A membrane-protein laboratory compares copolymers by dissolving the same membrane suspension in each of them. Weighing small doses by hand is slow and uneven. It needs a single-use 96 deep-well screening plate that arrives with 64 of its wells dosed: four screens of 16 copolymers, 25 mg each, freeze-dried in the well from 0.25 mL of solution.

The user takes the plate from a -20 °C freezer, opens it by hand, pipettes 1 mL into each dosed well and sets it in a magnetic rod processor. Each well must stay closed separately until then. Nothing tacky may touch a dose. Well A1 must be identifiable by eye and touch. Closed plates stack without loading their closures. The outside is wiped with 70% ethanol. The plate isn't centrifuged.

The maker is a laboratory plastics firm with clean-room assembly, printing, machining, thermoforming, moulding of plastics and rubber, and die cutting, and with ordinary suppliers of resin, sheet, film, adhesives and tooling.

| Item | Target or limit |
|---|---|
| Volume | 20,000 a year |
| Base | ANSI/SLAS 1: 127.76 x 85.48 mm, ±0.25; ANSI/SLAS 3: flange 2.41 mm high |
| Wells | ANSI/SLAS 4: 12 x 8 at 9 mm, centred |
| Capacity | 2 mL or more; 1 mL stands 15 mm or more below the rim |
| Processor's sheaths | 5.5 mm across, the last 4 mm tapering to 2 mm; reach 40 mm down; 1 mm side gap along the shank |
| Processor's heater | 116 x 72 mm, rises to 6 mm above the base; top machined to suit the wells |
| Processor's fingers | Four, 3.5 wide, 2.8 high, reaching 4 mm in from the long edges, 55 mm either side of centre |
| Robot grip | 20 N on the long walls, 8 mm up |
| Closed height | 50 mm at most |
| Dry mass | 120 g at most |
| Opening force | 20 N at most |
| Printed areas | Text 45 x 20 mm in front; code 65 x 12 mm on the right end |
| Temperature | -20 to 42 °C |

The designer's answer:

**What the processor leaves free**

The standards fix the base and the well grid. The sheaths fix much of the rest: they reach 40 mm down, so the floor must lie a little deeper, and their 5.5 mm shanks need 7.5 mm of clear width 36 mm down. The heater needs the underside of the wells bare and close to the base. I put the floor 41 mm below the rim, 0.9 mm of plastic under it, and the tips 2.1 mm above the base. That makes the body 44 mm high.

**Square wells with shared walls**

Round wells are easier to core. But an 8.25 mm round well of this depth and draft holds only about 1.9 mL, and a deeper one puts its floor beyond the sheaths. A square well holds about 2.4 mL: a mean area of 63.6 mm² over 36.5 mm, plus the cone.

Separate tubes would give each well its own wall. With two 0.75 mm walls and 1 mm of mould steel between them, the 9 mm pitch leaves 6.5 mm, which is too narrow for the sheath and its gaps. So neighbours share a divider, 0.75 mm thick below the mouth and about 1.25 mm at the cone.

The wells' draft is 0.4° a side. At 1° the well would be only 7.0 mm wide at 36 mm down, a gap of 0.75 mm. At 0.5° the gap would be 1.06 mm, and a plate that sits 0.1 mm off centre would fall just short of 1 mm on one side. At 0.4° the well is 7.75 mm wide and the gap is 1.12 mm, or 1.02 mm in that case.

The floor is a cone of 35° half angle ending in a 1.5 mm flat. It drains the last liquid and the beads to the centre, under the sheath's point. The frozen 0.25 mL stands 7.5 mm high in it, so the dried cake sits in and just above the cone.

**Closing 96 wells so that a hand can open them**

A mat of rubber stoppers holds by friction alone, and one lifted plug lets moisture into a dose. An adhesive film puts its tacky face over every mouth, which the brief rules out. A heat-sealed film has neither fault: its sealing face welds to the rims and closes each well by itself.

The body is medical polypropylene, so the sealing layer is a peelable polypropylene, 0.05 mm thick. A 0.05 mm polyester backing stays solid at the 170 °C of the platen, where polypropylene alone would melt.

The rims stand 0.6 mm above the deck, so the platen presses only on them. They are 0.5 mm wide between wells, after a 0.5 mm deep lead-in opens each mouth to 8.5 mm. Their area is about 1,060 mm², so a platen force of 630 N gives 0.6 MPa.

I choose a seal strength of 0.15 N/mm. Peeled from an end, the film parts from a whole cross rim at once: 72.8 mm x 0.15 = 10.9 N. Peeled from a long side, it parts from a 108.8 mm rim, which needs 16.3 N; at 0.2 N/mm it would need 21.8 N, over the limit. The film measures 119 x 77 mm. That leaves 5.1 mm of free margin to grip at the ends and only 2.1 mm along the sides, which steers the user to the ends.

**A skirt that carries the block**

The well block hangs from a 1.2 mm deck inside a hollow skirt with 1.5 mm walls. A solid surround would be heavy and would sink as it cooled. Ribs join block and skirt in line with the dividers, 11 on each long side and 7 on each end. They are 0.8 mm thick at their free edge and about 1.3 mm at the deck.

Most ribs stop 14 mm above the base; if the end ribs ran down at full width, they would stand in the heater's 116 mm length. The robot grips lower than that, at 8 mm. So every second rib on the long sides runs on to the flange, five a side. These narrow downward from 6 to 2 mm, measured from the middle of the wall. At the heater's top they stand 0.9 mm clear of it; at their full 6 mm they would hit it.

Four notches, 4.4 mm wide and 3.2 mm high, take the processor's fingers.

**Stacking and finding A1**

A recess 1.2 mm deep in the flange sits on the deck of the plate below. Eight small lugs centre it with about 0.38 mm of play a side. The deck carries the stack, and the upper plate's cone tips pass 0.2 mm above the film.

The skirt's back left corner is cut by 5 mm to mark A1. The flange keeps its full outline for the nest. The film's corner is cut by 4 mm, since a square corner would run under the skirt of the next plate. The opposite corner is cut by 4 mm too, so that the next plate can face either way. At 120 x 78 mm, the stack's play would take up all the clearance at the film's long edges; 119 x 77 mm leaves 0.5 mm or more for laying it.

**Moulding the body**

Milling is out: the wells' corners shrink to a radius of about 0.55 mm at the cone, which would need a 1 mm cutter reaching 35 mm. Thermoformed sheet would thin badly in wells five times as deep as they are wide, and can't form ribs. At 20,000 a year an injection mould is justified.

No face is undercut in either of the two mould halves, so there are no slides. Wells and outer walls open upward; rib pockets, recess and notches open downward. A round web, 1.6 mm thick, blunts the groove between neighbouring cones, which would otherwise need a knife edge of steel.

Six gates feed the block from below, one in the middle of each 4 x 4 wells. The path to the farthest well rim is then about 60 mm, against about 100 mm from one central gate. Each gate has a 4.5 mm pad 7.3 mm above the base, where the sprue is cut off above the heater.

**Film, labels and bought stock**

The film is die-cut from bought laminate roll. Two labels are kiss-cut on their liner from polyester stock with a freezer-grade acrylic adhesive: 51 x 25 mm for text, 77 x 15 mm for the code. Both start 3.2 mm above the base, just over the fillet at the flange. The hot runner is bought too.

**Order of assembly**

Mould the body, cut the sprues and check for leaks. Dispense and freeze-dry the doses while the mouths are open. Lay the film on, sealing layer down, and press for 3 seconds. The labels go on last, front then right end, so they never see the dryer or the platen.

**Check against the brief**

- **Volume:** open. One mould and two kinds of die-cut stock suit 20,000 a year, but freeze-drying isn't among the maker's processes. A contract filler with room for that many plates must be found.
- **Doses:** the 64 fill columns 1 to 8, two columns to each screen of 16. That each holds 25 mg must be shown by weighing.
- **Base:** to be tested. It is drawn at the standard's size, but must hold ±0.25 mm through 1.6% shrinkage.
- **Wells:** to be tested for shrinkage, like the base. As drawn, A1 lies 14.38 mm from the left and 11.24 mm from the back.
- **Capacity:** met, at about 2.4 mL; 1 mL stands about 21.5 mm below the rim.
- **Sheaths:** to be tested. Centred, they have 1.12 mm at the shank's lowest point and 1 mm under the tip; a plate that sits 0.1 mm off centre leaves 1.02 mm on one side. The toolmaker must confirm that the plate still releases at 0.4° of draft, and its play in the processor must be measured, since more than 0.12 mm off centre falls short.
- **Heater and fingers:** the heater is met, with 0.4 mm under the webs and 0.9 mm beside the ribs. The fingers have about 0.3 mm a side with the plate centred; if the play measured for the sheaths is more, the notches must be widened.
- **Robot grip:** to be tested. If one long rib takes all 20 N, its 5.4 x 0.75 mm joint to the block sees about 5 MPa on average, and more at its lower edge, since the grip is below it. The wall between ribs is softer, and its bending must be worked out. The front pad also lands on the text label; if that harms the print or the grip, the label must move up into the 15 mm of free wall above it.
- **Closed height:** met, 44.1 mm.
- **Dry mass:** met, at an estimated 101 g.
- **Opening force:** to be tested. The chosen seal strength gives 10.9 N from an end and 108.8 mm x 0.15 = 16.3 N from a long side, and the leak test must be passed at that strength.
- **Separate closure:** to be tested for leaks on all 96 rims.
- **Nothing tacky on a dose:** met; only polypropylene faces it.
- **A1 mark:** met by the cut corner.
- **Stacking:** to be tested. A flat, centred film carries nothing, but a bulged one could use up the 0.2 mm; the recess must then be made shallower. The film must be laid within 0.5 mm of centre, or the stack's play can bring its long edges against the next skirt.
- **Printed areas:** met; the 51 x 25 mm label holds the 45 x 20 mm text, and the 77 x 15 mm one the 65 x 12 mm code.
- **Temperature and ethanol:** to be tested on seal and labels. Polypropylene is brittle at -20 °C, so a cold plate needs care. That risk stays open until a medical grade is chosen that withstands knocks at this temperature.

The stepped foot is the price of stacking. Under the platen it carries about 1.6 N/mm at a 1.1 mm lever on a 1.2 mm ledge, or about 7 MPa. Against a yield of about 25 MPa or more, that suits sealing, but the plate has no centrifuge rating.

The polypropylene grade with its shrinkage, the wells' draft, the notches, the walls under the grip and the stacking gap must be settled before mould steel is cut; the other tests of seal and film hold up only the first filled plates.

design.py (build123d, millimetres) builds the pieces and their assembly, and ends with product, the parts list, where each made piece names the folder of its shop programs. Its other words: bodies: what moves as one, the first standing still; joins: how the copies of a body hold; joints: a tree, each at 0 in the pose drawn; after: joints that move first; holds_by: the pair that keeps a setting, or hand, or load; loose: taken away before the rest moves; flexible: thin and springy; order: each copy with the way it comes from, and how far; show: about six seconds of the product at work; limbs: a latch, tab or flap that bends as part of its piece; yearly: how many are made in a year; spec: the ratings, loads, sizes and flows of such a product; turn: leaves its place by turning.

FILE: design.py
"""Prefilled 96 deep-well screening plate: a moulded plate, 64 dry doses, a peelable film and two labels."""
from math import atan, degrees, radians, tan

from build123d import *


UPRIGHT = (Align.CENTER, Align.CENTER, Align.MIN)
DRAFT, WELL_DRAFT, FLANGE_DRAFT, NOTCH_DRAFT, RIM_DRAFT = 0.5, 0.4, 1, 3, 10
LEAN = tan(radians(DRAFT))

# Base: sizes of the ANSI/SLAS 1 footprint and the short flange of ANSI/SLAS 3; the notches are this plate's own
LENGTH, WIDTH, CORNER_R = 127.76, 85.48, 2
FLANGE_H, FLANGE_T, ROOT_R = 2.41, 1.5, 0.7
RECESS_H = 1.2  # takes the deck of the plate below in a stack
LUG_X, LUG_Y, LUG_W = 44.5, 27.5, 0.8  # lugs in the recess centre the stack
LUG_LEAD = 0.3  # their lead-in, 0.6 with the deck's rounded edge
NOTCH_X, NOTCH_W, NOTCH_H = 55, 4.4, 3.2  # the back pair mirrors the front pair

# Skirt and deck
HEIGHT, RIM_H = 44, 0.6
SKIRT_L, SKIRT_W, SKIRT_R = 124, 81.8, 2
DECK_T, EDGE_R = 1.2, 0.3
WALL, INNER_R = 1.5, 0.9  # the skirt's inside
KEY = 5  # cut corner that marks well A1
RIB_T, RIB_Z = 0.8, 14  # thickness and height of the free end; the same at the back and left
LONG_RIBS = 5  # on the long sides every second rib runs on down to the flange
RIB_FOOT, RIB_HEAD = 2, 6  # their reach from the middle of the wall: they narrow downward, clear of the heater
POCKET_R = 0.7  # corners of the pockets between the ribs
DECK_Z = HEIGHT - RIM_H
CEILING_Z = DECK_Z - DECK_T

# Wells: ANSI/SLAS 4 grid, centred, so that A1 lies 14.38 from the left and 11.24 from the back
COLUMNS, ROWS, PITCH = 12, 8, 9
MOUTH, WELL_R = 8.25, 0.8
LEAD_IN, LAND = 0.5, 0.5  # depth of the mouth's lead-in, and the sealing land that it leaves on a divider
WELL_DEPTH, WELL_WALL = 41, 0.9  # 2.2 mL stands 3 below the rim
CONE_ANGLE, FLAT_D = 35, 1.5  # half angle and flat floor
TIP_D, CONE_H = 2.5, 6.5  # the cone's outside
SADDLE_Z, SADDLE_T = 6.4, 1.6  # a round web under each divider blunts the groove between two cones
GATES_X, GATES_Y, GATE_PITCH = 3, 2, 4 * PITCH  # one gate under the middle of each 4 x 4 wells
GATE_PAD_D, GATE_PAD_H = 4.5, 1.3  # a flat high between four cones, where the sprue is cut off
CONE_SLOPE = tan(radians(CONE_ANGLE))
FLOOR_Z = HEIGHT - WELL_DEPTH
TIP_Z = FLOOR_Z - WELL_WALL
GATE_Z = TIP_Z + CONE_H - GATE_PAD_H
BLOCK_L = (COLUMNS - 1) * PITCH + MOUTH + 2 * WELL_WALL
BLOCK_W = (ROWS - 1) * PITCH + MOUTH + 2 * WELL_WALL
BLOCK_R = WELL_R + WELL_WALL

# Doses: four screens of two columns each
DOSED_COLUMNS, DOSE_H = 8, 7.5

# Film: a clear laminate, heat-sealed to the rims. It ends inside the skirt of the next plate in a stack
FILM_PLIES = [["peelable PP sealing layer", 0.05], ["PET backing", 0.05]]  # from the rims upward
FILM_L, FILM_W, FILM_R = 119, 77, 0.5
FILM_T = sum(thickness for _, thickness in FILM_PLIES)
FILM_KEY = 4  # follows the cut corner at A1; the same opposite, for a next plate that is turned round
SEAL_C, SEAL_SECONDS, PLATEN_N = 170, 3, 630  # the sealer's setting
SEAL_STRENGTH = 0.15  # N on each mm of bond: an easy peel of 2.25 N on 15 mm

# Labels: self-adhesive polyester stock
LABEL_PLIES = [["freezer-grade acrylic adhesive for PP", 0.02], ["PET face", 0.08]]
LABEL_L, LABEL_H = 51, 25
BARCODE_L, BARCODE_H = 77, 15
LABEL_T = sum(thickness for _, thickness in LABEL_PLIES)
LABEL_R, LABEL_Z = 0.5, 3.2  # corners rounded for the steel rule


def wells():
    return GridLocations(PITCH, PITCH, COLUMNS, ROWS)


def gates():
    return GridLocations(GATE_PITCH, GATE_PITCH, GATES_X, GATES_Y)


def facing_down(z):
    return Plane(origin=(0, 0, z), x_dir=(1, 0, 0), z_dir=(0, 0, -1))


def well_room(depth=WELL_DEPTH):
    """The inside of one well, up to depth above its floor: a drafted square that runs out in a cone."""
    with BuildPart() as room:
        with BuildSketch(facing_down(HEIGHT)):
            RectangleRounded(MOUTH, MOUTH, WELL_R)
        extrude(amount=WELL_DEPTH, taper=WELL_DRAFT)
        with Locations((0, 0, FLOOR_Z)):
            Cone(FLAT_D / 2, FLAT_D / 2 + depth * CONE_SLOPE, depth, align=UPRIGHT, mode=Mode.INTERSECT)
    return room.part


def lead_in():
    """The flare at the mouth of one well."""
    flare = PITCH - LAND - MOUTH
    with BuildPart() as room:
        with BuildSketch(facing_down(HEIGHT)):
            RectangleRounded(MOUTH + flare, MOUTH + flare, WELL_R + flare / 2)
        extrude(amount=2 * LEAD_IN, taper=degrees(atan(flare / 2 / LEAD_IN)))
    return room.part


def well_block():
    """The solid block under the deck, its underside shaped into a bare cone for each well, for the heater."""
    with BuildPart() as block:
        with Locations((0, 0, TIP_Z + CONE_H)):
            Box(LENGTH, WIDTH, HEIGHT, align=UPRIGHT)
        with Locations((0, 0, TIP_Z)), wells():
            Cone(TIP_D / 2, TIP_D / 2 + CONE_H * CONE_SLOPE, CONE_H, rotation=(0, 0, 45), align=UPRIGHT)
        for columns, rows, across in (COLUMNS - 1, ROWS, (0, 90, 90)), (COLUMNS, ROWS - 1, (90, 0, 0)):
            with Locations((0, 0, SADDLE_Z + PITCH / 2)), GridLocations(PITCH, PITCH, columns, rows):
                Cylinder(PITCH / 2, SADDLE_T, rotation=across)
        with BuildSketch(facing_down(TIP_Z + CONE_H)), gates():
            Circle(GATE_PAD_D / 2)
        extrude(amount=GATE_PAD_H)
        with BuildSketch(facing_down(DECK_Z)):
            RectangleRounded(BLOCK_L, BLOCK_W, BLOCK_R)
        extrude(amount=DECK_Z, taper=DRAFT, mode=Mode.INTERSECT)
    return block.part


def skirt_outline(inset=0, radius=SKIRT_R):
    """The skirt at the base, with its cut corner at the back left."""
    with BuildSketch() as outline:
        Rectangle(SKIRT_L, SKIRT_W)
        chamfer(outline.vertices().group_by(Axis.X)[0].sort_by(Axis.Y)[-1], KEY)
        offset(amount=-inset, kind=Kind.INTERSECTION)
        fillet(outline.vertices(), radius)
    return outline.sketch


def notch_room():
    """The four notches, open downward, through flange and skirt."""
    with BuildPart() as room:
        with BuildSketch():
            with GridLocations(2 * NOTCH_X, WIDTH, 2, 2):
                Rectangle(NOTCH_W, 2 * NOTCH_W)
        extrude(amount=NOTCH_H, taper=NOTCH_DRAFT)
        fillet(room.edges().group_by(Axis.Z)[-1].filter_by(Axis.Y), EDGE_R)
    return room.part


def recess_room():
    """The stacking recess inside the flange. Eight lugs reach in to the outline of the skirt."""
    with BuildPart() as room:
        with BuildSketch():
            RectangleRounded(LENGTH - 2 * FLANGE_T, WIDTH - 2 * FLANGE_T, INNER_R)
        extrude(amount=RECESS_H, taper=FLANGE_DRAFT)
        fillet(room.edges().group_by(Axis.Z)[-1], EDGE_R)
        with BuildSketch(facing_down(RECESS_H)):
            with GridLocations(2 * LUG_X, SKIRT_W + FLANGE_T, 2, 2):
                Rectangle(LUG_W, FLANGE_T)
            with GridLocations(SKIRT_L + FLANGE_T, 2 * LUG_Y, 2, 2):
                Rectangle(FLANGE_T, LUG_W)
        extrude(amount=RECESS_H, taper=FLANGE_DRAFT, mode=Mode.SUBTRACT)
        with BuildSketch():
            RectangleRounded(SKIRT_L + 2 * LUG_LEAD, SKIRT_W + 2 * LUG_LEAD, SKIRT_R)
        extrude(amount=2 * LUG_LEAD, taper=45)
    return room.part


def rib_pockets():
    """The pockets between well block and skirt. They leave a rib in line with each divider."""
    skirt_inset, block_inset = RIB_Z * LEAN, (DECK_Z - RIB_Z) * LEAN
    with BuildPart() as pockets:
        with BuildSketch(Plane.XY.offset(RIB_Z)) as gap:
            add(skirt_outline(WALL + skirt_inset, INNER_R - skirt_inset))
            RectangleRounded(BLOCK_L - 2 * block_inset, BLOCK_W - 2 * block_inset, BLOCK_R - block_inset, mode=Mode.SUBTRACT)
            rounded = gap.vertices()
            with GridLocations(PITCH, 0, COLUMNS - 1, 1):
                Rectangle(RIB_T, WIDTH, mode=Mode.SUBTRACT)
            with GridLocations(0, PITCH, 1, ROWS - 1):
                Rectangle(LENGTH, RIB_T, mode=Mode.SUBTRACT)
            fillet([corner for corner in gap.vertices() if corner not in rounded], POCKET_R)
        extrude(amount=CEILING_Z - RIB_Z, taper=DRAFT)
        fillet(pockets.edges().group_by(Axis.Z)[-1], EDGE_R)
    return pockets.part


def long_rib():
    """The lower part of a long rib, in the back wall."""
    with BuildPart() as rib:
        for z, width in (RIB_Z, RIB_HEAD), (FLANGE_H, RIB_FOOT):
            with BuildSketch(Plane.XY.offset(z)), Locations((0, (SKIRT_W - WALL - width) / 2)):
                Rectangle(RIB_T - 2 * (RIB_Z - z) * LEAN, width)
        loft(ruled=True)
    return rib.part


def make_plate():
    with BuildPart() as plate:
        # flange and skirt
        with BuildSketch():
            RectangleRounded(LENGTH, WIDTH, CORNER_R)
        extrude(amount=FLANGE_H, taper=FLANGE_DRAFT)
        fillet(plate.edges().group_by(Axis.Z)[-1], EDGE_R)
        extrude(skirt_outline(), amount=DECK_Z, taper=DRAFT)
        fillet(plate.edges().group_by(Axis.Z)[-1], EDGE_R)
        fillet(plate.faces().filter_by(Plane.XY).sort_by(Axis.Z)[1].inner_wires()[0].edges(), ROOT_R)

        # open underside, stacking recess and notches
        extrude(skirt_outline(WALL, INNER_R), amount=RIB_Z, taper=DRAFT, mode=Mode.SUBTRACT)
        add(recess_room(), mode=Mode.SUBTRACT)
        add(notch_room(), mode=Mode.SUBTRACT)

        # well block, tied to the skirt by ribs
        add(well_block())
        add(rib_pockets(), mode=Mode.SUBTRACT)
        with GridLocations(2 * PITCH, 0, LONG_RIBS, 1), PolarLocations(0, 2):
            add(long_rib())

        # raised sealing rims and wells
        with BuildSketch(Plane.XY.offset(DECK_Z)):
            RectangleRounded(BLOCK_L, BLOCK_W, BLOCK_R)
        extrude(amount=RIM_H, taper=RIM_DRAFT)
        with wells():
            add(well_room() + lead_in(), mode=Mode.SUBTRACT)
    return plate.part


def make_dose():
    """A freeze-dried cake keeps the shape of the 0.25 mL that was frozen in the well."""
    return well_room(DOSE_H)


def make_seal_film():
    with BuildPart() as film:
        with BuildSketch() as outline:
            Rectangle(FILM_L, FILM_W)
            ends = outline.vertices().group_by(Axis.X)
            chamfer([ends[0].sort_by(Axis.Y)[-1], ends[-1].sort_by(Axis.Y)[0]], FILM_KEY)
            fillet(outline.vertices(), FILM_R)
        extrude(amount=FILM_T)
    return film.part


def label(length, height):
    with BuildPart() as sheet:
        with BuildSketch():
            RectangleRounded(length, height, LABEL_R)
        extrude(amount=LABEL_T)
    return sheet.part


def make_product_label():
    return label(LABEL_L, LABEL_H)


def make_barcode_label():
    return label(BARCODE_L, BARCODE_H)


def on_skirt(turn, distance, height):
    """The place of a label on the leaning wall that is turned by turn from the front."""
    return Rot(Z=turn) * Pos(Y=-distance) * Rot(X=90 - DRAFT) * Pos(Y=LABEL_Z + height / 2)


if __name__ == "__main__":
    dose = make_dose()
    assembly = Compound(children=[
        Location() * make_plate(),  # Plate-1
        *[place * dose for place in wells().locations[:DOSED_COLUMNS * ROWS]],  # Dose
        Location((0, 0, HEIGHT)) * make_seal_film(),  # Seal film-1
        on_skirt(0, SKIRT_W / 2, LABEL_H) * make_product_label(),  # Product label-1
        on_skirt(90, SKIRT_L / 2, BARCODE_H) * make_barcode_label(),  # Barcode label-1
    ])

DOSES = [f"Dose-{n + 1}" for n in range(DOSED_COLUMNS * ROWS)]
TAB = [-FILM_L / 2, 0, HEIGHT]  # the edge of the film's free margin
TAB_ANGLE = 90
SIDE = [0, -SKIRT_W / 2 + 32 * LEAN, 32]  # where fingers take the long walls, above the label
LOW_SIDE = [0, -SKIRT_W / 2 + 8 * LEAN, 8]  # where a gripper's pads take them, just above the flange

# Pulled square to the deck, the tab moves at 45 degrees. The force is the seal's strength times the bond that the front cuts:
# the whole width on each of the 13 cross rims, and only the lands of the 9 long rims between them.
RIMS_L, RIMS_W = (size - 2 * RIM_H * tan(radians(RIM_DRAFT)) for size in (BLOCK_L, BLOCK_W))
CROSS_RIM_N, LONG_RIMS_N = (round(SEAL_STRENGTH * bond, 1) for bond in (RIMS_W, RIMS_W - ROWS * (PITCH - LAND)))
PEEL_STEP, PULSE = PITCH * 2 ** 0.5, 2
PEEL = round((COLUMNS + 1) * PEEL_STEP)
PEEL_CURVE = []
for column in range(COLUMNS + 1):
    start = round(column * PEEL_STEP)
    PEEL_CURVE += [[start, LONG_RIMS_N if column else 0], [start + PULSE, CROSS_RIM_N], [start + 2 * PULSE, LONG_RIMS_N if column < COLUMNS else 0]]
PEEL_CURVE += [[PEEL, 0]]

product = {
    "name": "Prefilled 96 deep-well screening plate",
    "yearly": 20000,  # filled plates, an estimate
    "pieces": {
        "Plate": {"folder": "plate", "material": "PP medical", "finish": "translucent white plastic"},
        "Seal film": {"folder": "seal_film", "material": "PP medical", "finish": "clear", "flexible": True},
        "Product label": {"folder": "product_label", "material": "PET", "finish": "#d2d2d4 plastic"},
        "Barcode label": {"folder": "barcode_label", "material": "PET", "finish": "#d2d2d4 plastic"},
        "Dose": {"bought": "freeze-dried copolymer reagent 25 mg", "finish": "#ecd2a4 plastic", "material": "copolymer", "grams": 0.025},
    },
    "bodies": {"plate": ["Plate-1"], "film": ["Seal film-1"]},
    # the labels hold by their own pressure-sensitive adhesive, and the cakes cling to the cones in which they dried
    "joins": [["Product label-1", "Plate-1", "glue"], ["Barcode label-1", "Plate-1", "glue"], *[[dose, "Plate-1", "rests"] for dose in DOSES]],
    "joints": [{"name": "peel", "type": "turn-slide", "on": "plate", "moves": "film", "at": [FILM_L / 2, 0, HEIGHT], "axis": [1, 0, 1], "about": [0, 1, 0],
                "range": {"slide": [0, PEEL], "turn": [0, 180]}, "loose": True, "holds_by": ["Seal film-1", "Plate-1"], "after": {"tab": TAB_ANGLE}}],
    # the free margin at the left; the other three lift alike, and all can be folded right back
    "limbs": [{"name": "tab", "of": "Seal film-1", "box": [[-FILM_L, -FILM_W, -1], [-RIMS_L / 2, FILM_W, 1]], "at": [-RIMS_L / 2, 0, HEIGHT + FILM_T], "axis": [0, 1, 0], "range": [0, TAB_ANGLE]}],
    "order": [
        {"put": ["Plate-1"]},
        {"put": DOSES, "from": [0, 0, 1], "travel": HEIGHT},
        {"put": ["Seal film-1"], "from": [0, 0, 1], "travel": 10,  # sealing layer down; a hot platen then welds it to the rims
         "heat_seal": {"to": "Plate-1", "platen_c": SEAL_C, "seconds": SEAL_SECONDS, "newtons": PLATEN_N, "peel_newtons_a_mm": SEAL_STRENGTH}},
        {"put": ["Product label-1"], "from": [0, -1, 0], "travel": 10},
        {"put": ["Barcode label-1"], "from": [1, 0, 0], "travel": 10},
    ],
    "show": [{"move": {"tab": TAB_ANGLE}, "seconds": 1}, {"move": {"peel.turn": 30}, "seconds": 2.5}, {"move": {"peel.slide": 90}, "seconds": 2.5}],
    "spec": {
        "size": [LENGTH, WIDTH, HEIGHT + FILM_T], "grams": 101,
        "mates": [["Plate-1", "SBS plate"], ["Plate-1", "wells 96"]],
        "wetted": ["Plate-1", "Seal film-1"], "meets": ["water", "ethanol"], "range_c": [-20, 42],
        "loads": [{"on": "Plate-1", "newtons": 20, "way": [0, 1, 0], "at": LOW_SIDE},  # a gripper
                  {"on": "Plate-1", "newtons": PLATEN_N, "way": [0, 0, -1]}],  # the sealer's platen, over all the rims
        "acts": [
            {"act": "lift", "mate": "bench", "from": 0, "to": 50, "grip": "Plate-1", "at": SIDE, "by": ["weight"],
             "curve": [[0, 0], [0.5, 1], [50, 1]], "source": "worked"},
            {"act": "raise film tab", "joint": "tab", "from": 0, "to": TAB_ANGLE, "grip": "Seal film-1", "at": TAB, "hold": "Plate-1", "by": ["Seal film-1"],
             "curve": [[0, 0], [TAB_ANGLE, 1.7]], "source": "worked"},
            {"act": "seal peel", "joint": "peel.slide", "from": 0, "to": PEEL, "grip": "Seal film-1", "at": TAB, "hold": "Plate-1", "by": ["adhesion of the heat-sealed PP layer to the rims"],
             "curve": PEEL_CURVE, "source": "worked, from the seal's strength and the rims' width"},
            {"act": "pipette into well", "mate": "tip 1000", "from": 0, "to": 30, "hold": "Plate-1", "at": [-(COLUMNS - 1) * PITCH / 2, (ROWS - 1) * PITCH / 2, HEIGHT],
             "by": ["nothing: the tip clears the walls and stops above the dose"], "curve": [[0, 0], [30, 0]], "source": "worked"},
            {"act": "plate grip", "mate": "gripper", "from": 0, "to": 0.1, "grip": "Plate-1", "at": LOW_SIDE, "by": ["bending of both long walls and their long ribs"],
             "curve": [[0, 0], [0.1, 16]], "source": "worked, for the usual 10 to 20 N of squeeze"},
            {"act": "plate in nest", "mate": "SBS nest", "from": 0, "to": 5, "grip": "Plate-1", "at": SIDE, "by": ["weight", "flange on the lead-ins"],
             "curve": [[0, -1.7], [4.8, -1.7], [5, 2]], "source": "worked"},
            {"act": "lift from nest", "mate": "SBS nest", "from": 0, "to": 50, "grip": "Plate-1", "at": SIDE, "by": ["weight, with 64 mL of liquid"],
             "curve": [[0, 0], [0.5, 1.7], [50, 1.7]], "source": "worked"},
        ],
    },
}
